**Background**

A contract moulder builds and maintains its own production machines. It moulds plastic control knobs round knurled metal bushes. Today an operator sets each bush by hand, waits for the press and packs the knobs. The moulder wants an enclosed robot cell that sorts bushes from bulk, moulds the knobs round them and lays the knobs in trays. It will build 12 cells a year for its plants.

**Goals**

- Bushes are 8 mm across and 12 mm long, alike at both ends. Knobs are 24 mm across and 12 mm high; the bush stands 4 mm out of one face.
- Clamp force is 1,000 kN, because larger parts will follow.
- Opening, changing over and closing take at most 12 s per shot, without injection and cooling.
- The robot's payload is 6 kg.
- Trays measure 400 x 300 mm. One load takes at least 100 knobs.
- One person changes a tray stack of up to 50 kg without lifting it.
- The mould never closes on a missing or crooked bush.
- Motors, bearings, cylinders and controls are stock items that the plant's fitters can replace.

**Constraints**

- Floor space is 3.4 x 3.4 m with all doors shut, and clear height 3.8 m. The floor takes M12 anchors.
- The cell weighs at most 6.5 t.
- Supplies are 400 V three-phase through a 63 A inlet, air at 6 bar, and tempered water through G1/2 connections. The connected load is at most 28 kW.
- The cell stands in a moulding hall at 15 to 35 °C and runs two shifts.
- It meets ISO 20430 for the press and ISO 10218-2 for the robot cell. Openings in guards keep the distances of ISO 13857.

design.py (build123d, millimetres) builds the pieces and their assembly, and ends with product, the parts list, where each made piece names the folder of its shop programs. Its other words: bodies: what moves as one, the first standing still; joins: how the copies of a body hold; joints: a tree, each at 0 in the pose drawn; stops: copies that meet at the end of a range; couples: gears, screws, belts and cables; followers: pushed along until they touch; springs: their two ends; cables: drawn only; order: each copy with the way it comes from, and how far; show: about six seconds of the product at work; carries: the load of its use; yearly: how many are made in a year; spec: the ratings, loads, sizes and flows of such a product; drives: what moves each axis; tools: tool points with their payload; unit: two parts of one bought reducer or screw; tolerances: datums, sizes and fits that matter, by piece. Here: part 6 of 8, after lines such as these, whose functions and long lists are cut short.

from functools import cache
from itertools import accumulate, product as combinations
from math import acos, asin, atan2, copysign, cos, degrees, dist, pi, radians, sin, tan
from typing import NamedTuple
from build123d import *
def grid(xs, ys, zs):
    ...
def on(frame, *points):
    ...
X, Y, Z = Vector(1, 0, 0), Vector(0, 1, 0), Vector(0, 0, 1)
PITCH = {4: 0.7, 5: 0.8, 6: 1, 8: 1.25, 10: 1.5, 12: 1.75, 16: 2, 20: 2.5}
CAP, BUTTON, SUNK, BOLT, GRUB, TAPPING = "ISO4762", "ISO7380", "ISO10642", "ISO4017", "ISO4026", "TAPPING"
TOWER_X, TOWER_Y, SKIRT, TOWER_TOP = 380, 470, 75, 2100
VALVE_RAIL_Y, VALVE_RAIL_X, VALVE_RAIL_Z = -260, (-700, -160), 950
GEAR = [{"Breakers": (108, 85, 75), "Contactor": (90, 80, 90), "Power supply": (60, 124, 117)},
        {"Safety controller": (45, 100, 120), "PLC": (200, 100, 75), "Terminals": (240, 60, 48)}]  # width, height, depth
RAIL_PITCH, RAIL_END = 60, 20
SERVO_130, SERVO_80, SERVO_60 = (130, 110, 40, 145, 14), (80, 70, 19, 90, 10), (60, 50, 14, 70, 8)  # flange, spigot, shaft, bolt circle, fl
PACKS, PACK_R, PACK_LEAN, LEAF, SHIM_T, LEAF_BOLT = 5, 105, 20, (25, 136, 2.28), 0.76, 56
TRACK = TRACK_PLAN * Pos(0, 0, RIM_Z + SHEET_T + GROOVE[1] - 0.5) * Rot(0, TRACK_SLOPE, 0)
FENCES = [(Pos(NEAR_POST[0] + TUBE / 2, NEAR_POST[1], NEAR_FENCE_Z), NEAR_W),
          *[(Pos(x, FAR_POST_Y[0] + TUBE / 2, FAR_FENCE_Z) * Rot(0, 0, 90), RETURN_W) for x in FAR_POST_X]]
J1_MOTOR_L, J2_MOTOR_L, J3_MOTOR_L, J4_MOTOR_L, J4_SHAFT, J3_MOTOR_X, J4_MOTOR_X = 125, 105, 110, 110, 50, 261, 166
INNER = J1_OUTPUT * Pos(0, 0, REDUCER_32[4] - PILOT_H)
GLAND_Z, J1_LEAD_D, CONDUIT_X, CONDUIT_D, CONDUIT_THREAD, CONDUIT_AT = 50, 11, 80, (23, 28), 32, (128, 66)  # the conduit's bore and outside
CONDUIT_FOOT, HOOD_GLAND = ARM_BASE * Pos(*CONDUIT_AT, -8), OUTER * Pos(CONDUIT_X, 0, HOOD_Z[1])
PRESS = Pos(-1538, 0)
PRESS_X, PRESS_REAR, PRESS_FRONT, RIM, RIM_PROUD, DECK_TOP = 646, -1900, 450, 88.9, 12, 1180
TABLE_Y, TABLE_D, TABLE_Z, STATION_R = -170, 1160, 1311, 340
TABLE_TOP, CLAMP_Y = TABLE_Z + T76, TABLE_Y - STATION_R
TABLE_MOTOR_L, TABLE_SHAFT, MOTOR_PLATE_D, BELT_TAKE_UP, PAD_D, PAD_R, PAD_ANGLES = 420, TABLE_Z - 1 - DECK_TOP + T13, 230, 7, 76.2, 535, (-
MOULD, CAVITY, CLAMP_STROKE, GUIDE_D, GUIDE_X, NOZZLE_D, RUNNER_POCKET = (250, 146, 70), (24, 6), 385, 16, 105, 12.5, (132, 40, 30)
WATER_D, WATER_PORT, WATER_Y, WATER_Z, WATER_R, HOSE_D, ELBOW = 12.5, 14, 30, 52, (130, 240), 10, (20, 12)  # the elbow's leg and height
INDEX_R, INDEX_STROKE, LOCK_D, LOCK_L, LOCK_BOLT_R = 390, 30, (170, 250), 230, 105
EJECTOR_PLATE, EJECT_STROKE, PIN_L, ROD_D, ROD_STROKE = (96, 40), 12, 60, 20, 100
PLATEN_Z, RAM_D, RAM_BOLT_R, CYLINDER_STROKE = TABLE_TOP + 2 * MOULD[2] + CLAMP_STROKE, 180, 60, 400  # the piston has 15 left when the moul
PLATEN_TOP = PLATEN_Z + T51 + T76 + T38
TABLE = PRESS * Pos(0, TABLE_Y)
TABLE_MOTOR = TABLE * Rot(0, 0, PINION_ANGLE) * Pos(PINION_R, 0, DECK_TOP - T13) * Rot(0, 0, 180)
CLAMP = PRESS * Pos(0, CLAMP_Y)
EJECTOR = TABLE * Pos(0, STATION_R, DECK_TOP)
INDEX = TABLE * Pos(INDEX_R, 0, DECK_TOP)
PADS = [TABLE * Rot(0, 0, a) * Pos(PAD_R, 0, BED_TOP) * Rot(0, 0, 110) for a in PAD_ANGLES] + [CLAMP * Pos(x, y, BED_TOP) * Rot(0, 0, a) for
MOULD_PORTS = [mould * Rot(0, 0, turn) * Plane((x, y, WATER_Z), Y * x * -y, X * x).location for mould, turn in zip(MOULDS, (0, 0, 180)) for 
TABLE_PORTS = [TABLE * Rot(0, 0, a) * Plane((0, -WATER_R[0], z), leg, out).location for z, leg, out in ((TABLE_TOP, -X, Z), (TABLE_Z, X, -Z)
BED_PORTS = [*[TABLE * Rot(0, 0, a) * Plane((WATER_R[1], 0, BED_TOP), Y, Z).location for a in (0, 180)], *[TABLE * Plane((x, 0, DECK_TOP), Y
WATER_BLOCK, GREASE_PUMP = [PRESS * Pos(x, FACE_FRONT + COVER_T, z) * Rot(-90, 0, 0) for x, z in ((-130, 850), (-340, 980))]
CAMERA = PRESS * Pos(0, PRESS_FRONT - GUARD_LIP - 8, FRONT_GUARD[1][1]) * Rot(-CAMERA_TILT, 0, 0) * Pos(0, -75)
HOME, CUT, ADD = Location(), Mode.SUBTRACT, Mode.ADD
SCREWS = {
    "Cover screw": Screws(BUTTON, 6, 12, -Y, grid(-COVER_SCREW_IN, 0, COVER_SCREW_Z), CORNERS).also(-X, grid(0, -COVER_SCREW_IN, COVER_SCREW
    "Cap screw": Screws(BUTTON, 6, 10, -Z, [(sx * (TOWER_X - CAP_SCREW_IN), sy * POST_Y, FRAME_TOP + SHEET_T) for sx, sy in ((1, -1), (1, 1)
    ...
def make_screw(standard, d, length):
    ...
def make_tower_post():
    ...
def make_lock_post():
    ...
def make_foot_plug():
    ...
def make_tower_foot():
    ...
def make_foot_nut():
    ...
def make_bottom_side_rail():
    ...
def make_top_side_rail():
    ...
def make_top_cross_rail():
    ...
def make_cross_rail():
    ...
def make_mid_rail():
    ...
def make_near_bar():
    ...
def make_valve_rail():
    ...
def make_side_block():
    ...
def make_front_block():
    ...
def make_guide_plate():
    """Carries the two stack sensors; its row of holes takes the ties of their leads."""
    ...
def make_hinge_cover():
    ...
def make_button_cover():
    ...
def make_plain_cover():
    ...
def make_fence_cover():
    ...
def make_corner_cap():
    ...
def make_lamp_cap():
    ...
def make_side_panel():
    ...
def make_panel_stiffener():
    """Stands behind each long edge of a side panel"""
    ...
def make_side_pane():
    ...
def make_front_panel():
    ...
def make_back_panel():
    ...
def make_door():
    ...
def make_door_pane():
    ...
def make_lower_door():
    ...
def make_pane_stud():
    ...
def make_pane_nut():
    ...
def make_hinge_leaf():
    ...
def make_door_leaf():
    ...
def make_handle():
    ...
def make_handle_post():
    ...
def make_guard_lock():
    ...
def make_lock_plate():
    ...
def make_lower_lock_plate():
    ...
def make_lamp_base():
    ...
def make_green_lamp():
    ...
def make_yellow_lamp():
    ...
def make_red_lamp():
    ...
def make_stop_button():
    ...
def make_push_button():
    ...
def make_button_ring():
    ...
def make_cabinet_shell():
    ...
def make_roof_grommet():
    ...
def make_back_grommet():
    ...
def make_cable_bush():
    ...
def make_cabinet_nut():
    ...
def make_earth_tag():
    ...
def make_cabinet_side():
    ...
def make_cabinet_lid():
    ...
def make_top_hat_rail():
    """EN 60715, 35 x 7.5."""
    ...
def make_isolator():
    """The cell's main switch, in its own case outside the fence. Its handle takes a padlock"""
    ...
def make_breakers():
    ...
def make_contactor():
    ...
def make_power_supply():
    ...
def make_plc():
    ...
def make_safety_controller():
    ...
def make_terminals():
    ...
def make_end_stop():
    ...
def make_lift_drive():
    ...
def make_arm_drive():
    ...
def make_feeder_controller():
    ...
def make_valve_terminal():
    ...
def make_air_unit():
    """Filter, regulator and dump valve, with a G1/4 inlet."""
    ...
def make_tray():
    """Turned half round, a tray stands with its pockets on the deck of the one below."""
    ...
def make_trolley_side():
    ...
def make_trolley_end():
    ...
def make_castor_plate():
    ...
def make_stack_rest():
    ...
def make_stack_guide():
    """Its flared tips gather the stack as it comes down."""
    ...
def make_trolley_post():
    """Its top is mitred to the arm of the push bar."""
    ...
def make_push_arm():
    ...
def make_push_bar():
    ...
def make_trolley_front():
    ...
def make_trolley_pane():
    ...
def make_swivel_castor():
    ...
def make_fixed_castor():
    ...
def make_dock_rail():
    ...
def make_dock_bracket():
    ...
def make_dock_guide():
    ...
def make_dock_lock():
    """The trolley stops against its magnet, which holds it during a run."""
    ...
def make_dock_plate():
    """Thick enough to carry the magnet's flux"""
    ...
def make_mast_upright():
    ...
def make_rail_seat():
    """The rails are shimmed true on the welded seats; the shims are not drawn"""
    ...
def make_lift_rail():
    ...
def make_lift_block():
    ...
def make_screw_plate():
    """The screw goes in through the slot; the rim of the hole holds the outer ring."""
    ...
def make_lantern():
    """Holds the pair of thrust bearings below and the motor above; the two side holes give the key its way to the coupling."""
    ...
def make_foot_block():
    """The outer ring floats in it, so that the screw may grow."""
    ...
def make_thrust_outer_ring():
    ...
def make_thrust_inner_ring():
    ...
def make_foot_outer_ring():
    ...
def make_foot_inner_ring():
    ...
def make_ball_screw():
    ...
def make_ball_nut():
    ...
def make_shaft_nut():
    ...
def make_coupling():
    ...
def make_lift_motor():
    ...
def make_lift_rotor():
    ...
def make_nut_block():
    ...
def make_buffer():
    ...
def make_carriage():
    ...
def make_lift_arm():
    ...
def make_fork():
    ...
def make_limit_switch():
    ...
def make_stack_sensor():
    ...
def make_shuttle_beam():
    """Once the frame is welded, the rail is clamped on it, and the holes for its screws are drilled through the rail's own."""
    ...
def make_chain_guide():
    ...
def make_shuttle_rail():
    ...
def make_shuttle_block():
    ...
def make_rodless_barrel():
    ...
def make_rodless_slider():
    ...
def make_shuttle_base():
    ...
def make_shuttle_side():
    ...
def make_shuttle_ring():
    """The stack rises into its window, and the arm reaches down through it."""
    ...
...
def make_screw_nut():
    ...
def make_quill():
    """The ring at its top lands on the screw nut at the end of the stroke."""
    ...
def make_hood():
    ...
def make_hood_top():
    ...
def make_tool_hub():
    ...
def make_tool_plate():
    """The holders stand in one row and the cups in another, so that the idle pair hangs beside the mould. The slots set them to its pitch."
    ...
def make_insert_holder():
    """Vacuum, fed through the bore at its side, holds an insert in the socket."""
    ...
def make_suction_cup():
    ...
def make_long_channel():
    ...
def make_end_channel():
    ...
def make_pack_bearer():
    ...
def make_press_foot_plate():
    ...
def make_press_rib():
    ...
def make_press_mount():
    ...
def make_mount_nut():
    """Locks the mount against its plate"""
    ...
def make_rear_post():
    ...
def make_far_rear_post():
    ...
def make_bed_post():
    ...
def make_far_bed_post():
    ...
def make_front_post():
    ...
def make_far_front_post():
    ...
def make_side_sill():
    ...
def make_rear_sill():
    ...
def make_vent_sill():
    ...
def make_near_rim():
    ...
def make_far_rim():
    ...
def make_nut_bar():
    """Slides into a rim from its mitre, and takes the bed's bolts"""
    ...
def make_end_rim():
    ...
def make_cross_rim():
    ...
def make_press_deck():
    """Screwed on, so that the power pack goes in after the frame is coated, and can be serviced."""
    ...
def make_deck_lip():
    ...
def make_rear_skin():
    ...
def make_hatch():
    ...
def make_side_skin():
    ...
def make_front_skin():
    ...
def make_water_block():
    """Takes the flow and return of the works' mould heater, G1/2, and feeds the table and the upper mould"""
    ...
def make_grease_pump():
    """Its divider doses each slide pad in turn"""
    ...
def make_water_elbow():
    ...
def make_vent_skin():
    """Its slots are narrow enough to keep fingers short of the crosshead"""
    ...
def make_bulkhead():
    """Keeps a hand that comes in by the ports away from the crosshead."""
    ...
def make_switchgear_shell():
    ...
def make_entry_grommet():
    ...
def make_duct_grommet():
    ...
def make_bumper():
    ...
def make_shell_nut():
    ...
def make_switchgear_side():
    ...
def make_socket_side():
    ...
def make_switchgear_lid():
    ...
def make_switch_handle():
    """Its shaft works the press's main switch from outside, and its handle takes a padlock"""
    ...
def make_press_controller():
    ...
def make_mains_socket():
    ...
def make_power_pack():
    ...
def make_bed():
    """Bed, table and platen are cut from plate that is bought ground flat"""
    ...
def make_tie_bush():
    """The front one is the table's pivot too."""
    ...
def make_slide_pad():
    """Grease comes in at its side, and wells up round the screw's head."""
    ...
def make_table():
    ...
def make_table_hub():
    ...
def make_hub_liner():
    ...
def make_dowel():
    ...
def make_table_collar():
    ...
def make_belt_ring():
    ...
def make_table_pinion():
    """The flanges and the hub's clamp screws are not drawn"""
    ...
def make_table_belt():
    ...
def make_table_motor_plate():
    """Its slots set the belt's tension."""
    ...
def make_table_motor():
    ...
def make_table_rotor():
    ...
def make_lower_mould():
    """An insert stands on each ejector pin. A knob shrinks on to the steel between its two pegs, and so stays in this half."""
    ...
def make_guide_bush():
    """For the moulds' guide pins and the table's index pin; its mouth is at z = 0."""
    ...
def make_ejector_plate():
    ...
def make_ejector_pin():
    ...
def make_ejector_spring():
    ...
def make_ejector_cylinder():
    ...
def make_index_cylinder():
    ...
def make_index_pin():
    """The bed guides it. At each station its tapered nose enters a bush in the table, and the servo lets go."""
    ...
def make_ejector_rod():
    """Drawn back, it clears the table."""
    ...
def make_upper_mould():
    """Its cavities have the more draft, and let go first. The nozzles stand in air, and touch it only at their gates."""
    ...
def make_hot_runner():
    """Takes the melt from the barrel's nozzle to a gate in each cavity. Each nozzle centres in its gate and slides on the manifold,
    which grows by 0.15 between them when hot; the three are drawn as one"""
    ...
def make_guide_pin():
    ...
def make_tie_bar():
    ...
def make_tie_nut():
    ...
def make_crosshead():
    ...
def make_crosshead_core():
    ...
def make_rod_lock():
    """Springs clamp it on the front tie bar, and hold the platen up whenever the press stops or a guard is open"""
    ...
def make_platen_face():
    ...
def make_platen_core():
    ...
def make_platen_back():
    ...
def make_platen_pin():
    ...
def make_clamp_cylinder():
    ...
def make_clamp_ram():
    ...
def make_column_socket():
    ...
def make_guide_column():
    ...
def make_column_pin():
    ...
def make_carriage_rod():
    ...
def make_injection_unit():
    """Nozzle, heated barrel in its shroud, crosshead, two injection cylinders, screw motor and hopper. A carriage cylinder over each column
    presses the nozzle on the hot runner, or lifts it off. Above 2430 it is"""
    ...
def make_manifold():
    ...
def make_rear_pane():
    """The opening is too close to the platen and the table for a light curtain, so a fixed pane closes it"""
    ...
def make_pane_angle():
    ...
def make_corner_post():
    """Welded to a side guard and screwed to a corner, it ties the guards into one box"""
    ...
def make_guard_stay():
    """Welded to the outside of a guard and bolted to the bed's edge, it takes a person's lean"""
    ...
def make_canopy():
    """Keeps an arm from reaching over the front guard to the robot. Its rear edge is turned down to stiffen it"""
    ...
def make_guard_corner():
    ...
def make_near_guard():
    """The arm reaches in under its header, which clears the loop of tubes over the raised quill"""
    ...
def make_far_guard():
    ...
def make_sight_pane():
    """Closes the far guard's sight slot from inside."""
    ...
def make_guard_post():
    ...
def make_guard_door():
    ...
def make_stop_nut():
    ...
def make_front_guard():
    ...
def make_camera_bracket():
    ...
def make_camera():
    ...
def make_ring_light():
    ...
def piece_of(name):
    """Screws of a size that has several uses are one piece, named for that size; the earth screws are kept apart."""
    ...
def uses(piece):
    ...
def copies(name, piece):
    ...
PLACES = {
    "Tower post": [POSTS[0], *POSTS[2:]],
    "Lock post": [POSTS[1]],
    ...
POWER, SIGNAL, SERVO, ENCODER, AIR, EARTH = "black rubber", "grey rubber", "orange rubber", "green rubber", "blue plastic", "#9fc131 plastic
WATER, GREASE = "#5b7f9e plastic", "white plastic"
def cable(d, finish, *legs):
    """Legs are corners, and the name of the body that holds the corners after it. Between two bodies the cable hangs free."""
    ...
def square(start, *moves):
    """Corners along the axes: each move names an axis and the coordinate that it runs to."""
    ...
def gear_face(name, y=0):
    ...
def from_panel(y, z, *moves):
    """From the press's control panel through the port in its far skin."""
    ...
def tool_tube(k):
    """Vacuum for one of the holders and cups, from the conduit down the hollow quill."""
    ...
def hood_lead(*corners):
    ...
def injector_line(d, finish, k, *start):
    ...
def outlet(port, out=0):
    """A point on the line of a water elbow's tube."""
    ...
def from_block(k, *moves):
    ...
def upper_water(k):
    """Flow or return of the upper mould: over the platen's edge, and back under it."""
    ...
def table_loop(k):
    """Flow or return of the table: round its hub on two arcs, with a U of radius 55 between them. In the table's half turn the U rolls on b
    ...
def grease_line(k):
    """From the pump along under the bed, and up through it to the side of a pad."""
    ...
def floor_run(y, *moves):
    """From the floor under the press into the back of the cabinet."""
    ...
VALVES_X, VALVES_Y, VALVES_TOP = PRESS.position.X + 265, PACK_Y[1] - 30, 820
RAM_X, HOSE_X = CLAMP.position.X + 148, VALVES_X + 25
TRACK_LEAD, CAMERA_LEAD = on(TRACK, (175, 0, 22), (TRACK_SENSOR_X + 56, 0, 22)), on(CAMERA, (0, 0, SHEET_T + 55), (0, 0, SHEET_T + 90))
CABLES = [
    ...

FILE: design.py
    cable(8, AIR, *square((-320, VALVE_RAIL_Y + 40, 1030), "y", 100, "x", CONDUIT_FOOT.position.X - 7, "y", CONDUIT_FOOT.position.Y, "z", CONDUIT_FOOT.position.Z + 2)),
    cable(CONDUIT_D[1], SIGNAL, *on(CONDUIT_FOOT, (0, 0, 2), (0, 0, 560)), "inner link", *on(INNER, (150, 0, 470), (250, 0, 470)), "outer link", *on(HOOD_GLAND, (0, 0, 40), (0, 0, 2))),
    hood_lead((CONDUIT_X - 6, 0, 96), (SERVO_60[0] / 2 + 14, 0, 96)),
    hood_lead((CONDUIT_X + 5, 2, 166), (J4_MOTOR_X - 44, 2, 166)),
    hood_lead((CONDUIT_X + 1, -6, 163), (CONDUIT_X + 28, -46, 163), (J3_MOTOR_X - 37, -46, 163), (J3_MOTOR_X - 37, -11, 163)),
    *[tool_tube(k) for k in range(4)],
    # Press
    cable(14, POWER, *from_panel(-1400, 995, "x", PRESS.position.X - 300, "z", 938)),
    cable(8, SIGNAL, *from_panel(-1370, 970, "x", -2120, "y", VALVES_Y - 80, "x", VALVES_X, "z", VALVES_TOP)),
    *[cable(d, finish, *from_panel(y, 984, "x", bend.X, "y", bend.Y), bend, plug) for d, finish, y, out, up in ((12, SERVO, -1560, 130, 8), (7, ENCODER, -1578, 150, -8))
      for bend, plug in [on(TABLE_MOTOR * Pos(SERVO_130[0] / 2 + 14, 0, 23 + up - TABLE_MOTOR_L), (out, 0, 0), (0, 0, 0))]],
    cable(5, SIGNAL, *from_panel(-1345, 1003, "x", -2050, "y", TABLE_Y, "x", TABLE.position.X - LOCK_D[0] / 2)),
    cable(5, SIGNAL, *from_panel(-1357, 965, "x", -2064, "y", 390, "x", GREASE_PUMP.position.X - 35, "y", GREASE_PUMP.position.Y)),
    cable(5, SIGNAL, *from_panel(-1500, 950, "x", -2060, "y", CLAMP_Y, "x", CLAMP.position.X - 148)),
    cable(40, POWER, *square((HOSE_X, VALVES_Y, 745), "y", CLAMP_Y, "x", RAM_X)),
    cable(40, POWER, *square((HOSE_X, VALVES_Y, 790), "y", -948, "z", 1050, "y", CLAMP_Y, "x", RAM_X)),
    *[cable(10, POWER, *square((VALVES_X + dx, VALVES_Y - 40, VALVES_TOP), "z", 860, "y", y, "z", z, "x", x, "y", end))
      for dx, y, z, x, end in ((-85, -300, 990, TABLE.position.X, TABLE_Y - LOCK_D[0] / 2), (50, -300, DECK_TOP - 75, INDEX.position.X, TABLE_Y - 32), (30, -280, DECK_TOP - 40, INDEX.position.X, TABLE_Y - 32))],
    *[cable(12, POWER, *square((VALVES_X + dx, VALVES_Y - 40, VALVES_TOP), "z", 880, "y", EJECTOR.position.Y, "z", DECK_TOP + port, "x", EJECTOR.position.X + 32))
      for dx, port in ((-65, -ROD_STROKE - 45), (-45, -40))],
    cable(7, SIGNAL, "clamp", *square((CLAMP.position.X, CLAMP_Y + RUNNER_POCKET[1] / 2 - 2, PLATEN_Z - RUNNER_POCKET[2] / 2), "y", -300, "x", CLAMP.position.X - 400, "z", PLATEN_TOP + 30,
                                      "x", CLAMP.position.X - 250, "y", CLAMP_Y + 180), "injector", *on(CLAMP, *grid(-250, (75, 65), PLATEN_TOP + 20))),
    injector_line(14, SIGNAL, 0, *from_panel(-1540, 990)),
    *[injector_line(16, SIGNAL, k, *square((VALVES_X - 40 - 25 * k, VALVES_Y, 700 + 30 * k), "y", -1020 + 20 * k)) for k in (1, 2)],
    # Water. Under the table, each of two loops lies on the bed, and rolls with its half turn
    *[cable(HOSE_D, WATER, *from_block(k, "y", 290 - 20 * k, "x", outlet(port).X, "z", outlet(port).Z), outlet(port)) for k, port in enumerate(BED_PORTS[2:])],
    *[table_loop(k) for k in range(2)],
    *[cable(HOSE_D, WATER, "table", outlet(port), outlet(port, MOULD[0] / 2 + ELBOW[1] - ELBOW[0]), outlet(inlet, 50), outlet(inlet)) for port, inlet in zip(TABLE_PORTS, MOULD_PORTS[1:8:4])],
    cable(HOSE_D, WATER, "table", outlet(MOULD_PORTS[0]), outlet(MOULD_PORTS[0], 40), *on(TABLE, (-220, -430, TABLE_TOP + 6), (-220, 490, TABLE_TOP + 6), (MOULD[0] / 2 + ELBOW[1], 490, TABLE_TOP + 6)),
          outlet(MOULD_PORTS[4], 20), outlet(MOULD_PORTS[4])),
    *[cable(HOSE_D, WATER, body, outlet(MOULD_PORTS[k]), outlet(MOULD_PORTS[k + 1])) for body, k in (("table", 2), ("table", 6), ("clamp", 10))],
    *[upper_water(k) for k in range(2)],
    *[grease_line(k) for k in range(len(PADS))],
    cable(6, SIGNAL, CAMERA_LEAD[0], *square(CAMERA_LEAD[1], "y", PRESS_FRONT + 30, "z", 3, *floor_run(-90, "z", gear_face("PLC").Z, "x", gear_face("PLC").X))),
    cable(5, SIGNAL, *on(CAMERA, (0, -22, 30), (0, -100, 30), (0, -100, -10), (0, -45, -10))),
]

if __name__ == "__main__":
    assembly = Compound(children=[
        *copies("Tower post", make_tower_post()),  # Tower post
        *copies("Lock post", make_lock_post()),  # Lock post
        *copies("Foot plug", make_foot_plug()),  # Foot plug
        *copies("Tower foot", make_tower_foot()),  # Tower foot
        *copies("Foot nut", make_foot_nut()),  # Foot nut
        *copies("Bottom side rail", make_bottom_side_rail()),  # Bottom side rail
        *copies("Top side rail", make_top_side_rail()),  # Top side rail
        *copies("Top cross rail", make_top_cross_rail()),  # Top cross rail
        *copies("Cross rail", make_cross_rail()),  # Cross rail
        *copies("Mid rail", make_mid_rail()),  # Mid rail
        *copies("Side block", make_side_block()),  # Side block
        *copies("Front block", make_front_block()),  # Front block
        *copies("Hinge cover", make_hinge_cover()),  # Hinge cover
        *copies("Button cover", make_button_cover()),  # Button cover
        *copies("Plain cover", make_plain_cover()),  # Plain cover
        *copies("Fence cover", make_fence_cover()),  # Fence cover
        *copies("Lamp cap", make_lamp_cap()),  # Lamp cap
        *copies("Corner cap", make_corner_cap()),  # Corner cap
        *copies("Side panel", make_side_panel()),  # Side panel
        *copies("Panel stiffener", make_panel_stiffener()),  # Panel stiffener
        *copies("Side pane", make_side_pane()),  # Side pane
        *copies("Pane stud", make_pane_stud()),  # Pane stud
        *copies("Pane nut", make_pane_nut()),  # Pane nut
        *copies("Hinge leaf", make_hinge_leaf()),  # Hinge leaf
        *copies("Door leaf", make_door_leaf()),  # Door leaf
        *copies("Handle", make_handle()),  # Handle
        *copies("Handle post", make_handle_post()),  # Handle post
        *copies("Guard lock", make_guard_lock()),  # Guard lock
        *copies("Lock plate", make_lock_plate()),  # Lock plate
        *copies("Lower lock plate", make_lower_lock_plate()),  # Lower lock plate
        *copies("Lamp base", make_lamp_base()),  # Lamp base
        *copies("Green lamp", make_green_lamp()),  # Green lamp
        *copies("Yellow lamp", make_yellow_lamp()),  # Yellow lamp
        *copies("Red lamp", make_red_lamp()),  # Red lamp
        *copies("Stop button", make_stop_button()),  # Stop button
        *copies("Push button", make_push_button()),  # Push button
        *copies("Button ring", make_button_ring()),  # Button ring
        *copies("Switch handle", make_switch_handle()),  # Switch handle
        *copies("Cabinet side", make_cabinet_side()),  # Cabinet side
        *copies("Top hat rail", make_top_hat_rail()),  # Top hat rail
        *copies("Breakers", make_breakers()),  # Breakers
        *copies("Contactor", make_contactor()),  # Contactor
        *copies("Power supply", make_power_supply()),  # Power supply
        *copies("Safety controller", make_safety_controller()),  # Safety controller
        *copies("PLC", make_plc()),  # PLC
        *copies("Terminals", make_terminals()),  # Terminals
        *copies("End stop", make_end_stop()),  # End stop
        *copies("Cabinet nut", make_cabinet_nut()),  # Cabinet nut
        *copies("Earth tag", make_earth_tag()),  # Earth tag
        *copies("Lift drive", make_lift_drive()),  # Lift drive
        *copies("Arm drive", make_arm_drive()),  # Arm drive

        *copies("Feeder controller", make_feeder_controller()),  # Feeder controller
        *copies("Valve terminal", make_valve_terminal()),  # Valve terminal
        *copies("Air unit", make_air_unit()),  # Air unit
        *copies("Near bar", make_near_bar()),  # Near bar
        *copies("Valve rail", make_valve_rail()),  # Valve rail
        *copies("Guide plate", make_guide_plate()),  # Guide plate
        *copies("Front panel", make_front_panel()),  # Front panel
        *copies("Back panel", make_back_panel()),  # Back panel
        *copies("Door", make_door()),  # Door
        *copies("Door pane", make_door_pane()),  # Door pane
        *copies("Lower door", make_lower_door()),  # Lower door
        *copies("Cabinet shell", make_cabinet_shell()),  # Cabinet shell
        *copies("Cabinet lid", make_cabinet_lid()),  # Cabinet lid
        *copies("Roof grommet", make_roof_grommet()),  # Roof grommet
        *copies("Back grommet", make_back_grommet()),  # Back grommet
        *copies("Cable bush", make_cable_bush()),  # Cable bush
        *copies("Tray", make_tray()),  # Tray
        *copies("Trolley side", make_trolley_side()),  # Trolley side
        *copies("Trolley end", make_trolley_end()),  # Trolley end
        *copies("Castor plate", make_castor_plate()),  # Castor plate
        *copies("Stack rest", make_stack_rest()),  # Stack rest
        *copies("Stack guide", make_stack_guide()),  # Stack guide
        *copies("Trolley post", make_trolley_post()),  # Trolley post
        *copies("Push arm", make_push_arm()),  # Push arm
        *copies("Push bar", make_push_bar()),  # Push bar
        *copies("Fixed castor", make_fixed_castor()),  # Fixed castor
        *copies("Swivel castor", make_swivel_castor()),  # Swivel castor
        *copies("Dock bracket", make_dock_bracket()),  # Dock bracket
        *copies("Dock guide", make_dock_guide()),  # Dock guide
        *copies("Mast upright", make_mast_upright()),  # Mast upright
        *copies("Rail seat", make_rail_seat()),  # Rail seat
        *copies("Lift rail", make_lift_rail()),  # Lift rail
        *copies("Lift block", make_lift_block()),  # Lift block
        *copies("Screw plate", make_screw_plate()),  # Screw plate
        *copies("Lantern", make_lantern()),  # Lantern
        *copies("Ball screw", make_ball_screw()),  # Ball screw
        *copies("Thrust outer ring", make_thrust_outer_ring()),  # Thrust outer ring
        *copies("Thrust inner ring", make_thrust_inner_ring()),  # Thrust inner ring
        *copies("Foot outer ring", make_foot_outer_ring()),  # Foot outer ring
        *copies("Foot inner ring", make_foot_inner_ring()),  # Foot inner ring
        *copies("Foot block", make_foot_block()),  # Foot block
        *copies("Shaft nut", make_shaft_nut()),  # Shaft nut
        *copies("Coupling", make_coupling()),  # Coupling
        *copies("Lift motor", make_lift_motor()),  # Lift motor
        *copies("Lift rotor", make_lift_rotor()),  # Lift rotor
        *copies("Ball nut", make_ball_nut()),  # Ball nut
        *copies("Nut block", make_nut_block()),  # Nut block
        *copies("Buffer", make_buffer()),  # Buffer
        *copies("Carriage", make_carriage()),  # Carriage
        *copies("Lift arm", make_lift_arm()),  # Lift arm
        *copies("Fork", make_fork()),  # Fork
        *copies("Limit switch", make_limit_switch()),  # Limit switch
        *copies("Stack sensor", make_stack_sensor()),  # Stack sensor
        *copies("Shuttle rail", make_shuttle_rail()),  # Shuttle rail
        *copies("Shuttle block", make_shuttle_block()),  # Shuttle block
        *copies("Rodless slider", make_rodless_slider()),  # Rodless slider
        *copies("Shuttle base", make_shuttle_base()),  # Shuttle base
        *copies("Shuttle side", make_shuttle_side()),  # Shuttle side
        *copies("Shuttle ring", make_shuttle_ring()),  # Shuttle ring
        *copies("Nest leg", make_nest_leg()),  # Nest leg
        *copies("Nest flange", make_nest_flange()),  # Nest flange
        *copies("Nest plate", make_nest_plate()),  # Nest plate
        *copies("Gripper body", make_gripper_body()),  # Gripper body
        *copies("Gripper slide", make_gripper_slide()),  # Gripper slide
        *copies("Finger bar", make_finger_bar()),  # Finger bar
        *copies("Near latch bracket", make_near_latch_bracket()),  # Near latch bracket
        *copies("Far latch bracket", make_far_latch_bracket()),  # Far latch bracket
        *copies("Dock plate", make_dock_plate()),  # Dock plate
        *copies("Trolley front", make_trolley_front()),  # Trolley front
        *copies("Trolley pane", make_trolley_pane()),  # Trolley pane
        *copies("Dock rail", make_dock_rail()),  # Dock rail
        *copies("Dock lock", make_dock_lock()),  # Dock lock
        *copies("Shuttle beam", make_shuttle_beam()),  # Shuttle beam
        *copies("Chain guide", make_chain_guide()),  # Chain guide
        *copies("Rodless barrel", make_rodless_barrel()),  # Rodless barrel
        *copies("Nest beam", make_nest_beam()),  # Nest beam
        *copies("Pedestal foot", make_pedestal_foot()),  # Pedestal foot
        *copies("Pedestal", make_pedestal()),  # Pedestal
        *copies("Pedestal head", make_pedestal_head()),  # Pedestal head
        *copies("Level plate", make_level_plate()),  # Level plate
        *copies("Feeder base", make_feeder_base()),  # Feeder base
        *copies("Feeder magnet", make_feeder_magnet()),  # Feeder magnet
        *copies("Armature", make_armature()),  # Armature
        *copies("Gap shim", make_gap_shim()),  # Gap shim
        *copies("Bowl carrier", make_bowl_carrier()),  # Bowl carrier
        *copies("Drive cover", make_drive_cover()),  # Drive cover
        *copies("Gusset", make_gusset()),  # Gusset
        *copies("Level stud", make_level_stud()),  # Level stud
        *copies("Level nut", make_level_nut()),  # Level nut
        *copies("Rubber mount", make_rubber_mount()),  # Rubber mount
        *copies("Spring block", make_spring_block()),  # Spring block
        *copies("Spring leaf", make_spring_leaf()),  # Spring leaf
        *copies("Leaf spacer", make_leaf_spacer()),  # Leaf spacer
        *copies("Leaf washer", make_leaf_washer()),  # Leaf washer
        *copies("Bowl", make_bowl()),  # Bowl
        *copies("Bowl washer", make_bowl_washer()),  # Bowl washer
        *copies("Lower ramp", make_lower_ramp()),  # Lower ramp
        *copies("Middle ramp", make_middle_ramp()),  # Middle ramp
        *copies("Upper ramp", make_upper_ramp()),  # Upper ramp
        *copies("Bowl strip", make_bowl_strip()),  # Bowl strip
        *copies("Bowl ledge", make_bowl_ledge()),  # Bowl ledge
        *copies("Outer rail", make_outer_rail()),  # Outer rail
        *copies("Inner rail", make_inner_rail()),  # Inner rail
        *copies("Track", make_track()),  # Track
        *copies("Track sensor", make_track_sensor()),  # Track sensor
        *copies("Track vibrator", make_track_vibrator()),  # Track vibrator
        *copies("Track stand", make_track_stand()),  # Track stand
        *copies("Chute", make_chute()),  # Chute
        *copies("Shear shelf", make_shear_shelf()),  # Shear shelf
        *copies("Chute bracket", make_chute_bracket()),  # Chute bracket
        *copies("Shear", make_shear()),  # Shear
        *copies("Near post", make_near_post()),  # Near post
        *copies("Far post", make_far_post()),  # Far post
        *copies("Hinge post", make_hinge_post()),  # Hinge post
        *copies("Hinge stile", make_hinge_stile()),  # Hinge stile
        *copies("Lock stile", make_lock_stile()),  # Lock stile
        *copies("Lock bracket", make_lock_bracket()),  # Lock bracket
        *copies("Post foot", make_post_foot()),  # Post foot
        *copies("Fence upright", make_fence_upright()),  # Fence upright
        *copies("Near rail", make_near_rail()),  # Near rail
        *copies("Far rail", make_far_rail()),  # Far rail
        *copies("Return rail", make_return_rail()),  # Return rail
        *copies("Near mesh", make_near_mesh()),  # Near mesh
        *copies("Return mesh", make_return_mesh()),  # Return mesh
        *copies("Far mesh", make_far_mesh()),  # Far mesh
        *copies("Liner bar", make_liner_bar()),  # Liner bar
        *copies("Fence liner", make_fence_liner()),  # Fence liner
        *copies("Fence filler", make_fence_filler()),  # Fence filler
        *copies("Isolator", make_isolator()),  # Isolator
        *copies("Stand foot", make_stand_foot()),  # Stand foot
        *copies("Stand", make_stand()),  # Stand
        *copies("Bin shelf", make_bin_shelf()),  # Bin shelf
        *copies("Reject bin", make_reject_bin()),  # Reject bin
        *copies("Conduit bracket", make_conduit_bracket()),  # Conduit bracket
        *copies("Stand head", make_stand_head()),  # Stand head
        *copies("Base foot", make_base_foot()),  # Base foot
        *copies("Arm base", make_arm_base()),  # Arm base
        *copies("Gland", make_gland()),  # Gland
        *copies("Conduit fitting", make_conduit_fitting()),  # Conduit fitting
        *copies("Gland nut", make_gland_nut()),  # Gland nut
        *copies("J1 stop", make_j1_stop()),  # J1 stop
        *copies("J2 stop", make_j2_stop()),  # J2 stop
        *copies("Arm dowel", make_arm_dowel()),  # Arm dowel
        *copies("Base flange", make_base_flange()),  # Base flange
        *copies("J1 motor", make_j1_motor()),  # J1 motor
        *copies("J1 rotor", make_j1_rotor()),  # J1 rotor
        *copies("J1 reducer", make_j1_reducer()),  # J1 reducer
        *copies("J1 wave generator", make_j1_wave_generator()),  # J1 wave generator
        *copies("J1 flexspline", make_j1_flexspline()),  # J1 flexspline
        *copies("Inner link", make_inner_link()),  # Inner link
        *copies("Link lid", make_link_lid()),  # Link lid
        *copies("J2 flexspline", make_j2_flexspline()),  # J2 flexspline
        *copies("J2 reducer", make_j2_reducer()),  # J2 reducer
        *copies("J2 wave generator", make_j2_wave_generator()),  # J2 wave generator
        *copies("J2 motor", make_j2_motor()),  # J2 motor
        *copies("J2 rotor", make_j2_rotor()),  # J2 rotor
        *copies("Outer link", make_outer_link()),  # Outer link
        *copies("Arm deck", make_arm_deck()),  # Arm deck
        *copies("Hood", make_hood()),  # Hood
        *copies("Hood top", make_hood_top()),  # Hood top
        *copies("Deck spacer", make_deck_spacer()),  # Deck spacer
        *copies("J3 motor", make_j3_motor()),  # J3 motor
        *copies("J3 rotor", make_j3_rotor()),  # J3 rotor
        *copies("J4 motor", make_j4_motor()),  # J4 motor
        *copies("J4 rotor", make_j4_rotor()),  # J4 rotor
        *copies("J3 motor pulley", make_j3_motor_pulley()),  # J3 motor pulley
        *copies("J3 belt", make_j3_belt()),  # J3 belt
        *copies("J4 motor pulley", make_j4_motor_pulley()),  # J4 motor pulley
        *copies("J4 belt", make_j4_belt()),  # J4 belt
        *copies("J3 tensioner", make_j3_tensioner()),  # J3 tensioner
        *copies("J4 tensioner", make_j4_tensioner()),  # J4 tensioner
        *copies("Spline ring", make_spline_ring()),  # Spline ring
        *copies("Screw ring", make_screw_ring()),  # Screw ring
        *copies("Screw nut", make_screw_nut()),  # Screw nut
        *copies("J3 nut pulley", make_j3_nut_pulley()),  # J3 nut pulley
        *copies("J4 nut pulley", make_j4_nut_pulley()),  # J4 nut pulley
        *copies("Spline nut", make_spline_nut()),  # Spline nut
        *copies("Quill", make_quill()),  # Quill
        *copies("Tool hub", make_tool_hub()),  # Tool hub
        *copies("Tool plate", make_tool_plate()),  # Tool plate
        *copies("Insert holder", make_insert_holder()),  # Insert holder
        *copies("Suction cup", make_suction_cup()),  # Suction cup
        *copies("Long channel", make_long_channel()),  # Long channel
        *copies("End rim", make_end_rim()),  # End rim
        *copies("End channel", make_end_channel()),  # End channel
        *copies("Pack bearer", make_pack_bearer()),  # Pack bearer
        *copies("Press foot plate", make_press_foot_plate()),  # Press foot plate
        *copies("Press rib", make_press_rib()),  # Press rib
        *copies("Press mount", make_press_mount()),  # Press mount
        *copies("Mount nut", make_mount_nut()),  # Mount nut
        *copies("Side sill", make_side_sill()),  # Side sill
        *copies("Vent sill", make_vent_sill()),  # Vent sill
        *copies("Rear sill", make_rear_sill()),  # Rear sill
        *copies("Nut bar", make_nut_bar()),  # Nut bar
        *copies("Side skin", make_side_skin()),  # Side skin
        *copies("Vent skin", make_vent_skin()),  # Vent skin
        *copies("Switchgear side", make_switchgear_side()),  # Switchgear side
        *copies("Rear post", make_rear_post()),  # Rear post
        *copies("Far rear post", make_far_rear_post()),  # Far rear post
        *copies("Bed post", make_bed_post()),  # Bed post
        *copies("Far bed post", make_far_bed_post()),  # Far bed post
        *copies("Front post", make_front_post()),  # Front post
        *copies("Far front post", make_far_front_post()),  # Far front post
        *copies("Near rim", make_near_rim()),  # Near rim
        *copies("Far rim", make_far_rim()),  # Far rim
        *copies("Cross rim", make_cross_rim()),  # Cross rim
        *copies("Press deck", make_press_deck()),  # Press deck
        *copies("Deck lip", make_deck_lip()),  # Deck lip
        *copies("Rear skin", make_rear_skin()),  # Rear skin
        *copies("Hatch", make_hatch()),  # Hatch
        *copies("Front skin", make_front_skin()),  # Front skin
        *copies("Switchgear shell", make_switchgear_shell()),  # Switchgear shell
        *copies("Socket side", make_socket_side()),  # Socket side
        *copies("Switchgear lid", make_switchgear_lid()),  # Switchgear lid
        *copies("Press controller", make_press_controller()),  # Press controller
        *copies("Mains socket", make_mains_socket()),  # Mains socket
        *copies("Power pack", make_power_pack()),  # Power pack
        *copies("Bed", make_bed()),  # Bed
        *copies("Platen face", make_platen_face()),  # Platen face
        *copies("Platen core", make_platen_core()),  # Platen core
        *copies("Platen back", make_platen_back()),  # Platen back
        *copies("Manifold", make_manifold()),  # Manifold
        *copies("Near guard", make_near_guard()),  # Near guard
        *copies("Far guard", make_far_guard()),  # Far guard
        *copies("Guard post", make_guard_post()),  # Guard post
        *copies("Guard door", make_guard_door()),  # Guard door
        *copies("Front guard", make_front_guard()),  # Front guard
        *copies("Camera bracket", make_camera_bracket()),  # Camera bracket
        *copies("Bulkhead", make_bulkhead()),  # Bulkhead
        *copies("Rear pane", make_rear_pane()),  # Rear pane
        *copies("Sight pane", make_sight_pane()),  # Sight pane
        *copies("Canopy", make_canopy()),  # Canopy
        *copies("Entry grommet", make_entry_grommet()),  # Entry grommet
        *copies("Duct grommet", make_duct_grommet()),  # Duct grommet
        *copies("Bumper", make_bumper()),  # Bumper
        *copies("Shell nut", make_shell_nut()),  # Shell nut
        *copies("Water block", make_water_block()),  # Water block
        *copies("Grease pump", make_grease_pump()),  # Grease pump
        *copies("Water elbow", make_water_elbow()),  # Water elbow
        *copies("Dowel", make_dowel()),  # Dowel
        *copies("Rod lock", make_rod_lock()),  # Rod lock
        *copies("Tie bush", make_tie_bush()),  # Tie bush
        *copies("Tie bar", make_tie_bar()),  # Tie bar
        *copies("Tie nut", make_tie_nut()),  # Tie nut
        *copies("Slide pad", make_slide_pad()),  # Slide pad
        *copies("Table", make_table()),  # Table
        *copies("Table hub", make_table_hub()),  # Table hub
        *copies("Hub liner", make_hub_liner()),  # Hub liner
        *copies("Table collar", make_table_collar()),  # Table collar
        *copies("Belt ring", make_belt_ring()),  # Belt ring
        *copies("Index cylinder", make_index_cylinder()),  # Index cylinder
        *copies("Index pin", make_index_pin()),  # Index pin
        *copies("Table belt", make_table_belt()),  # Table belt
        *copies("Table motor plate", make_table_motor_plate()),  # Table motor plate
        *copies("Table motor", make_table_motor()),  # Table motor
        *copies("Table rotor", make_table_rotor()),  # Table rotor
        *copies("Table pinion", make_table_pinion()),  # Table pinion
        *copies("Lower mould", make_lower_mould()),  # Lower mould
        *copies("Guide bush", make_guide_bush()),  # Guide bush
        *copies("Ejector plate", make_ejector_plate()),  # Ejector plate
        *copies("Ejector pin", make_ejector_pin()),  # Ejector pin
        *copies("Ejector spring", make_ejector_spring()),  # Ejector spring
        *copies("Ejector cylinder", make_ejector_cylinder()),  # Ejector cylinder
        *copies("Ejector rod", make_ejector_rod()),  # Ejector rod
        *copies("Upper mould", make_upper_mould()),  # Upper mould
        *copies("Hot runner", make_hot_runner()),  # Hot runner
        *copies("Guide pin", make_guide_pin()),  # Guide pin
        *copies("Clamp cylinder", make_clamp_cylinder()),  # Clamp cylinder
        *copies("Clamp ram", make_clamp_ram()),  # Clamp ram
        *copies("Crosshead core", make_crosshead_core()),  # Crosshead core
        *copies("Injection unit", make_injection_unit()),  # Injection unit
        *copies("Crosshead", make_crosshead()),  # Crosshead
        *copies("Column socket", make_column_socket()),  # Column socket
        *copies("Guide column", make_guide_column()),  # Guide column
        *copies("Carriage rod", make_carriage_rod()),  # Carriage rod
        *copies("Column pin", make_column_pin()),  # Column pin
        *copies("Platen pin", make_platen_pin()),  # Platen pin
        *copies("Guard corner", make_guard_corner()),  # Guard corner
        *copies("Corner post", make_corner_post()),  # Corner post
        *copies("Pane angle", make_pane_angle()),  # Pane angle
        *copies("Guard stay", make_guard_stay()),  # Guard stay
        *copies("Stop nut", make_stop_nut()),  # Stop nut
        *copies("Camera", make_camera()),  # Camera
        *copies("Ring light", make_ring_light()),  # Ring light
        *copies("Button screw M6x12", make_screw(BUTTON, 6, 12)),  # Button screw M6x12
        *copies("Button screw M6x10", make_screw(BUTTON, 6, 10)),  # Button screw M6x10
        *copies("Button screw M5x8", make_screw(BUTTON, 5, 8)),  # Button screw M5x8
        *copies("Button screw M5x12", make_screw(BUTTON, 5, 12)),  # Button screw M5x12
        *copies("Cap screw M6x50", make_screw(CAP, 6, 50)),  # Cap screw M6x50
        *copies("Lock screw", make_screw(CAP, 5, 40)),  # Lock screw
        *copies("Button screw M4x12", make_screw(BUTTON, 4, 12)),  # Button screw M4x12
        *copies("Button screw M4x10", make_screw(BUTTON, 4, 10)),  # Button screw M4x10
        *copies("Button screw M4x8", make_screw(BUTTON, 4, 8)),  # Button screw M4x8
        *copies("End stop screw", make_screw(GRUB, 4, 20)),  # End stop screw
        *copies("Cap screw M5x20", make_screw(CAP, 5, 20)),  # Cap screw M5x20
        *copies("Carriage screw", make_screw(CAP, 5, 18)),  # Carriage screw
        *copies("Cap screw M8x25", make_screw(CAP, 8, 25)),  # Cap screw M8x25
        *copies("Ball nut screw", make_screw(CAP, 6, 25)),  # Ball nut screw
        *copies("Cap screw M6x20", make_screw(CAP, 6, 20)),  # Cap screw M6x20
        *copies("Cap screw M4x20", make_screw(CAP, 4, 20)),  # Cap screw M4x20
        *copies("Sensor screw", make_screw(CAP, 4, 25)),  # Sensor screw
        *copies("Cap screw M4x16", make_screw(CAP, 4, 16)),  # Cap screw M4x16
        *copies("Cap screw M4x14", make_screw(CAP, 4, 14)),  # Cap screw M4x14
        *copies("Rodless screw", make_screw(CAP, 5, 45)),  # Rodless screw
        *copies("Cap screw M5x16", make_screw(CAP, 5, 16)),  # Cap screw M5x16
        *copies("Shuttle side screw", make_screw(SUNK, 6, 20)),  # Shuttle side screw
        *copies("Countersunk screw M6x30", make_screw(SUNK, 6, 30)),  # Countersunk screw M6x30
        *copies("Gripper screw", make_screw(SUNK, 5, 25)),  # Gripper screw
        *copies("Finger pin", make_screw(CAP, 4, 5)),  # Finger pin
        *copies("Nest screw", make_screw(SUNK, 6, 16)),  # Nest screw
        *copies("Castor screw", make_screw(BOLT, 8, 12)),  # Castor screw
        *copies("Dock guide screw", make_screw(SUNK, 6, 25)),  # Dock guide screw
        *copies("Cap screw M5x30", make_screw(CAP, 5, 30)),  # Cap screw M5x30
        *copies("Mount screw", make_screw(CAP, 8, 35)),  # Mount screw
        *copies("Block bolt", make_screw(BOLT, 8, 45)),  # Block bolt
        *copies("Leaf bolt", make_screw(BOLT, 8, 20)),  # Leaf bolt
        *copies("Magnet screw", make_screw(CAP, 8, 20)),  # Magnet screw
        *copies("Bowl bolt", make_screw(BOLT, 12, 20)),  # Bowl bolt
        *copies("Button screw M5x10", make_screw(BUTTON, 5, 10)),  # Button screw M5x10
        *copies("Track screw", make_screw(SUNK, 5, 20)),  # Track screw
        *copies("Shear screw", make_screw(CAP, 4, 45)),  # Shear screw
        *copies("Fence screw", make_screw(CAP, 6, 8)),  # Fence screw
        *copies("Fence tower screw", make_screw(TAPPING, 4.8, 13)),  # Fence tower screw
        *copies("Cap screw M12x30", make_screw(CAP, 12, 30)),  # Cap screw M12x30
        *copies("Base foot screw", make_screw(SUNK, 8, 30)),  # Base foot screw
        *copies("Base flange screw", make_screw(CAP, 6, 30)),  # Base flange screw
        *copies("J1 case screw", make_screw(CAP, 6, 40)),  # J1 case screw
        *copies("Cap screw M8x30", make_screw(CAP, 8, 30)),  # Cap screw M8x30
        *copies("Deck screw", make_screw(CAP, 6, 80)),  # Deck screw
        *copies("Hub screw", make_screw(GRUB, 6, 12)),  # Hub screw
        *copies("Tool screw", make_screw(CAP, 4, 12)),  # Tool screw
        *copies("Stop lug", make_screw(CAP, 10, 16)),  # Stop lug
        *copies("Button screw M4x6", make_screw(BUTTON, 4, 6)),  # Button screw M4x6
        *copies("Fixing screw", make_screw(CAP, 6, 10)),  # Fixing screw
        *copies("Switchgear screw", make_screw(BUTTON, 8, 12)),  # Switchgear screw
        *copies("Pack bolt", make_screw(CAP, 8, 16)),  # Pack bolt
        *copies("Bed bolt", make_screw(CAP, 12, 130)),  # Bed bolt
        *copies("Collar screw", make_screw(GRUB, 8, 16)),  # Collar screw
        *copies("Belt ring screw", make_screw(SUNK, 8, 40)),  # Belt ring screw
        *copies("Table motor screw", make_screw(CAP, 10, 25)),  # Table motor screw
        *copies("Ejector bolt", make_screw(CAP, 10, 30)),  # Ejector bolt
        *copies("Rod lock bolt", make_screw(CAP, 16, 50)),  # Rod lock bolt
        *copies("Cylinder bolt", make_screw(CAP, 20, 80)),  # Cylinder bolt
        *copies("Ram bolt", make_screw(CAP, 20, 180)),  # Ram bolt
        *copies("Mould bolt", make_screw(CAP, 10, 75)),  # Mould bolt
        *copies("Manifold bolt", make_screw(CAP, 10, 130)),  # Manifold bolt
        *copies("Stay bolt", make_screw(CAP, 8, 55)),  # Stay bolt
        *copies("Gate stop", make_screw(BOLT, 8, 80)),  # Gate stop
        *copies("Earth screw", make_screw(BUTTON, 6, 10)),  # Earth screw
    ])


# The product

STEEL, SHEET, STAINLESS, ALUMINIUM = "mild steel S235", "steel DC01", "stainless steel 304", "aluminium 6061-T6"
WHITE, BLUE, GREY, DARK, SHADE = "#e2dfd3 paint", "#1583bd paint", "#b2b2b2 paint", "#3b3b3d paint", "#6c6c6c paint"
BLACK = "black plastic"
INJECTOR = "vertical injection unit, screw 36, with two carriage cylinders 63/36 x 105, heaters 400 V 4 kW with thermostat and thermal fuse"


def one(name, *numbers):
    """The copies of a piece, or of one use of a screw: those numbered, or all."""
    piece = piece_of(name)
    before = sum(len(PLACES[use]) for use in uses(piece)[:uses(piece).index(name)])
    return [f"{piece}-{before + k}" for k in numbers or range(1, len(PLACES[name]) + 1)]


def every(*names):
    return [copy for name in names for copy in (one(name) if name in PLACES else [name])]


def made(material, finish, *names, **more):
    return {name: {"folder": name.lower().replace(" ", "_"), "material": material, "finish": finish, **more} for name in names}


def bought(what, finish, material, grams, **more):
    return {"bought": what, "finish": finish, "material": material, "grams": grams, **more}


def thread(d, pitch, start, end, male=False):
    return {"male": male, "d": d, "pitch": pitch, "from": list(start), "to": list(end)}


def threads(name, grip, past=1.5):
    """The tapped holes of a bought piece, whose face lies grip under the heads of these screws."""
    screw = SCREWS[name]
    return [thread(screw.d, PITCH[screw.d], Vector(spot) + screw.way * grip, Vector(spot) + screw.way * (screw.length + past)) for spot in screw.spots]


def join(how, first, second, which=None):
    """Joins copy to copy, or each to the one; which lists, for each copy of the first, its copies of the second."""
    firsts, seconds = every(first), every(second)
    if which:
        return [[a, b, how] for a, numbers in zip(firsts, which) for b in one(second, *numbers) if numbers]
    if len(firsts) == 1:
        return [[firsts[0], b, how] for b in seconds]
    return [[a, seconds[k * len(seconds) // len(firsts)], how] for k, a in enumerate(firsts)]


def weld(first, second, which=None):
    return join("weld", first, second, which)


def heading(way, frame=HOME):
    return [round(v, 6) for v in Vector(way).transform(Matrix(Location((0, 0, 0), frame.orientation).wrapped.Transformation()))]


def put(names, way=Z, travel=150, frame=HOME):
    return [{"put": every(*names.split(", ")), "from": heading(way, frame), "travel": travel}]


def each(name, way, travel, *numbers):
    """Puts copies in, each from the same way in its own frame."""
    by_way = {}
    for k in numbers or range(1, len(PLACES[name]) + 1):
        by_way.setdefault(tuple(heading(way, PLACES[name][k - 1])), []).extend(one(name, k))
    return [{"put": batch, "from": list(key), "travel": travel} for key, batch in by_way.items()]


def drive(name, *numbers):
    return each(name, Z, SCREWS[name].length + 2, *numbers)


def lead(names, *moves):
    """Puts copies in round a corner; the moves run from their place outward."""
    return [{"put": every(*names.split(", ")), "path": [list(move) for move in moves]}]


def aside(group, steps, way=Z, travel=300, frame=HOME, moves=()):
    return [{"group": group, "steps": steps}] + (lead("@" + group, *moves) if moves else put("@" + group, way, travel, frame))


def joint(name, kind, on, moves, frame, axis, reach=None, **more):
    return {"name": name, "type": kind, "on": on, "moves": moves, "at": list(frame.position), "axis": heading(axis, frame), **({"range": list(reach)} if reach else {}), **more}


POST_NAMES = ["Tower post-1", "Lock post-1", "Tower post-2", "Tower post-3"]
DOOR_STUDS, TROLLEY_STUDS = range(13, 17), range(17, 21)


def to_posts(rail, *posts):
    return [link for k in posts for link in weld(rail, POST_NAMES[k])]


def glaze(pane, way, studs):
    return each("Pane stud", -Z, 20, *studs) + put(pane, way, 30) + each("Pane nut", Z, 15, *studs)


def gear_row(group, k):
    names = (f"End stop-{2 * k - 1}", *GEAR[k - 1], f"End stop-{2 * k}")
    return aside(group, put(f"Top hat rail-{k}") + [step for name in names for step in put(name, Y, 600)] + drive("End stop screw", 2 * k - 1, 2 * k), X)


def earth(k):
    return each("Earth tag", Z, 15, k) + drive("Earth screw", k)


def hinges(way, *numbers):
    return put(", ".join(one("Hinge leaf", *numbers) + one("Door leaf", *numbers)), way)


def dowels(*numbers):
    return each("Dowel", -Z, 15, *numbers)


def elbows(first, last):
    return each("Water elbow", Z, 12, *range(first, last + 1))


TOWER_FRAME = [
    *put("Tower post, Lock post"), *put("Foot plug", -Z, 30), *each("Bottom side rail", -Y, 100), *each("Top side rail", Z, 100), *each("Top cross rail", Z, 100),
    *put("Cross rail-1, Cross rail-2", X), *put(", ".join(one("Cross rail", 3, 4, 5, 6, 7)), -X), *put("Near bar", -Y), *put("Dock rail", -Z, 60),
    *put("Mast upright", Y), *put("Rail seat", -Y), *put("Screw plate", -Y), *put("Mid rail", Y), *put("Guide plate", -Y), *put("Dock bracket", Z, 15),
    *put("Near latch bracket", -Z), *put("Far latch bracket", -Y),
    *put("Valve rail, Shuttle beam, Nest beam", -X, 1100), *put("Nest leg, Track stand"), *put("Shear shelf"), *put("Nest flange"), *put("Chain guide", Z, 100),
    *each("Side block", Y, 60), *each("Front block", Y, 60),
]
CABINET = [
    *put("Cabinet shell"), *put("Cabinet side-1", -Y), *put("Cabinet side-2", Y), *put("Roof grommet", Z, 10), *put("Back grommet", -X, 10),
    *gear_row("power rail", 1), *gear_row("control rail", 2),
    *drive("Top hat screw"), *put("Lift drive, Arm drive, Feeder controller", X, 250), *drive("Drive screw"), *earth(1), *put("Cabinet nut, Shell nut-6", -X, 15),
]
DOOR_CORNER = [
    *put("Hinge cover"), *put("Lamp cap"), *each("Cable bush", Z, 10, 3), *hinges(X, 1, 2, 3, 4), *drive("Hinge screw"),
    *aside("door", put("Door") + put("Lock plate-1", -X) + glaze("Door pane", -X, DOOR_STUDS) + put("Handle post-1, Handle post-2", X) + put("Handle-1", X) + drive("Handle screw"), Y, 100),
    *drive("Door screw"), *put("Lower door", -X), *drive("Lower door screw"), *put("Lower lock plate", -X), *drive("Lock plate screw"),
]
TOWER_SKIN = [
    *aside("door corner", DOOR_CORNER, moves=(X * 24, -Y * 30, X * 300)),
    *aside("button corner", put("Button cover") + put("Corner cap-1") + put("Stop button-1, Push button", X + Y, 40) + each("Button ring", -Z, 30, 1, 2, 3, 4), X + Y),
    *aside("plain corner", put("Plain cover") + put("Corner cap-2"), Y - X), *aside("fence corner", put("Fence cover") + put("Corner cap-3"), -X - Y),
    *drive("Cover screw"), *drive("Cap screw"),
    *put("Back panel", -X), *drive("Back panel screw"),
    *aside("near side", put("Side panel-1") + put("Panel stiffener-1, Panel stiffener-2", Y, 30) + glaze("Side pane-1", Y, range(1, 7)), -Y), *aside("far side", put("Side panel-2") + put("Panel stiffener-3, Panel stiffener-4", -Y, 30) + glaze("Side pane-2", -Y, range(7, 13)), Y),
    *drive("Side panel screw"), *put("Lamp base, Green lamp, Yellow lamp, Red lamp"), *drive("Lamp screw"),
]

*STACK, WORKING_TRAY = one("Tray")
RAIL_SCREWS = one("Shuttle rail screw")
FINGER_NAMES = ("near finger", "far finger", "near latch", "far latch")


def gripper(k):
    pair = (2 * k - 1, 2 * k)
    return put(f"Gripper body-{k}, Gripper slide-{k}", -Z, 30) + drive("Gripper screw", *pair) + each("Finger bar", -Y, 30, k) + drive("Finger screw", *pair) + drive("Finger pin", *pair)


LIFT_SCREW = [
    *put("Ball screw, Ball nut"), *put("Nut block", Z, 800), *drive("Ball nut screw"), *each("Buffer", Z, 12),
    *put("Thrust outer ring-1, Thrust inner ring-1", Z, 80), *put("Thrust outer ring-2, Thrust inner ring-2", Z, 80), *put("Shaft nut", Z, 60), *put("Lantern", Z, 80), *put("Coupling", Z, 80),
    *put("Lift motor, Lift rotor", Z, 60), *drive("Lift motor screw"), *put("Foot outer ring, Foot inner ring", -Z, 30), *put("Foot block", -Z, 30),
]
LIFT = [
    *put("Lift rail, Lift block", -Y), *lead("Lift rail screw", -Y * 45, Z * TOWER_TOP), *aside("lift screw", LIFT_SCREW, -Y, 200), *drive("Lantern screw"), *drive("Foot block screw"),
    *aside("carriage", put("Carriage") + put("Lift arm", -Y) + put("Fork", X), -Y, 80), *drive("Carriage screw"), *drive("Nut block screw"),
    *put("Limit switch", X, 40), *drive("Limit screw"), *put("Stack sensor", -Y, 40), *drive("Sensor screw"),
]
SHUTTLE_STEPS = [
    *put("Shuttle rail, Shuttle block", Z, 60), *lead(", ".join(RAIL_SCREWS[::2]), Z * 45, X * 1200),
    {**lead(", ".join(RAIL_SCREWS[1::2]), Z * 45, X * 1200)[0], "aside": {copy: [RAIL_PITCH, 0, 0] for copy in every("Shuttle block")}},
    *put("Gripper body-5, Gripper slide-5", Z, 30), *drive("Gripper screw", 9, 10), *put("Shear", Z, 30), *drive("Shear screw"),
    *aside("chute", put("Chute bracket") + put("Chute", Z, 15), Z, 60), *drive("Chute screw"),
    *put("Track vibrator"), *drive("Vibrator screw"), *put("Rodless barrel, Rodless slider", Z, 100), *drive("Rodless screw"),
    *aside("shuttle foot", put("Shuttle base") + put("Shuttle side") + drive("Shuttle side screw")), *drive("Shuttle block screw"), *drive("Slider screw"),
    *put("Nest plate"), *drive("Nest screw"),
    *aside("shuttle frame", put("Shuttle ring") + gripper(1) + gripper(2), Z, 80), *drive("Ring screw"), *gripper(3), *gripper(4),
    *[step for tray in STACK for step in put(tray)], *put(WORKING_TRAY),
]
TROLLEY = [
    *put("Trolley side"), *put("Trolley end"), *put("Dock plate", -X), *put("Castor plate", -Z), *put("Stack rest"), *put("Stack guide"), *put("Trolley post"), *put("Trolley front", X), *put("Push arm"), *put("Push bar"),
    *glaze("Trolley pane", -X, TROLLEY_STUDS), *put("Fixed castor, Swivel castor", -Z), *drive("Castor screw"),
]

LOWER_ENDS, UPPER_ENDS = range(1, PACKS + 1), range(PACKS + 1, 2 * PACKS + 1)

BOWL_DRIVE = [
    *put("Feeder base"), *each("Rubber mount", -Z, 20), *put("Level plate", -Z), *drive("Mount screw"), *each("Level stud", -Z, 30), *each("Level nut", -Z, 90, 1, 2, 3, 4),
    *put("Feeder magnet, Armature"), *drive("Magnet screw"), *put("Gap shim"), *each("Spring block", Z, 50, *LOWER_ENDS), *drive("Block bolt", *LOWER_ENDS),
    *each("Spring leaf", X, 60, *LOWER_ENDS), *each("Leaf spacer", X, 60), *each("Spring leaf", X, 60, *UPPER_ENDS), *each("Leaf washer", Z, 10), *drive("Leaf bolt", *LOWER_ENDS),
    *aside("carrier", put("Bowl carrier") + each("Spring block", Z, 50, *UPPER_ENDS) + drive("Block bolt", *UPPER_ENDS)), *drive("Armature screw"),
    *drive("Leaf bolt", *UPPER_ENDS), *put("Drive cover", Z, 250), *drive("Drive cover screw"),
]
FEEDER_STEPS = [
    *aside("pedestal", put("Pedestal foot") + put("Pedestal") + each("Gusset", X, 100, 1, 2, 3, 4) + put("Pedestal head"), -Y),
    *aside("bowl drive", BOWL_DRIVE), *each("Level nut", -Z, 40, 5, 6, 7, 8),
    *aside("bowl", put("Bowl") + put("Lower ramp") + put("Middle ramp") + put("Upper ramp") + put("Bowl ledge") + put("Outer rail, Inner rail") + put("Bowl strip", Z, 20)), *put("Bowl washer"), *drive("Bowl bolt"),
]


def fence_panel(k, rail, rails, mesh, *more):
    frame = FENCES[k][0]
    steps = put(", ".join(one("Fence upright", 2 * k + 1, 2 * k + 2))) + put(", ".join(one(rail, *rails)), Y, 50, frame) + put(mesh, -Y, 50, frame)
    return aside(f"fence panel {k + 1}", [*steps, *more], Z, 2100)


GATE_STEPS = [
    *put("Hinge stile, Lock stile"), *put("Far rail", Y, 50), *put("Far mesh", Y, 50), *put("Lock plate-2", -Y), *put("Handle post-3, Handle post-4", Y), *put("Handle-2", Y), *each("Gate handle screw", Z, 90),
]
FENCE = [
    *aside("near post", put("Post foot-1") + put("Near post"), moves=(X * 20, -Y * 40, X * 100, -Y * 600)), *aside("far post 1", put("Post foot-2") + put("Far post-1"), Y, 200),
    *aside("far post 2", put("Post foot-3") + put("Far post-2") + put("Lock bracket", -Y), Y, 200),
    *aside("far post 3", put("Post foot-4") + put("Far post-3") + put("Fence filler", -Y), Z, 2200), *aside("hinge post", put("Post foot-5") + put("Hinge post"), Y, 200),
    *put("Isolator, Stop button-2", Y, 40), *drive("Isolator screw"), *each("Button ring", -Z, 30, 5), *each("Guard lock", -Y, 60, 4), *drive("Lock screw", 7, 8),
    *aside("gate", GATE_STEPS, Y), *hinges(Y, 5, 6), *each("Gate hinge screw", Z, 65), *each("Gate screw", Z, 55),
    *fence_panel(0, "Near rail", (1, 2), "Near mesh", *put("Liner bar", Y), *put("Fence liner", Y), *drive("Liner screw")),
    *fence_panel(1, "Return rail", (1, 2), "Return mesh-1"), *fence_panel(2, "Return rail", (3, 4), "Return mesh-2"),
    *each("Fence screw", Z, 30), *each("Fence tower screw", Z, 35),
    *put("Track", -X, 400, TRACK), *lead("Track screw", Vector(heading(Z, TRACK)) * 22, X * 150, Z * 900), *put("Track sensor", Z, 40), *drive("Track sensor screw"),
]

ARM_DECK = [
    *put("Arm deck"), *put("Screw ring, Screw nut, Quill", Z, 140), *drive("Nut ring screw"), *put("J3 nut pulley", -Z, 110), *put("J3 motor, J3 rotor, J4 motor, J4 rotor", Z, 70),
    *drive("Arm motor screw", *range(5, 13)), *put("J3 motor pulley, J4 motor pulley", -Z, 30), *put("J3 belt", -Z, 120), *put("J3 tensioner, J4 tensioner", -Z, 60), *drive("Tensioner screw"),
]
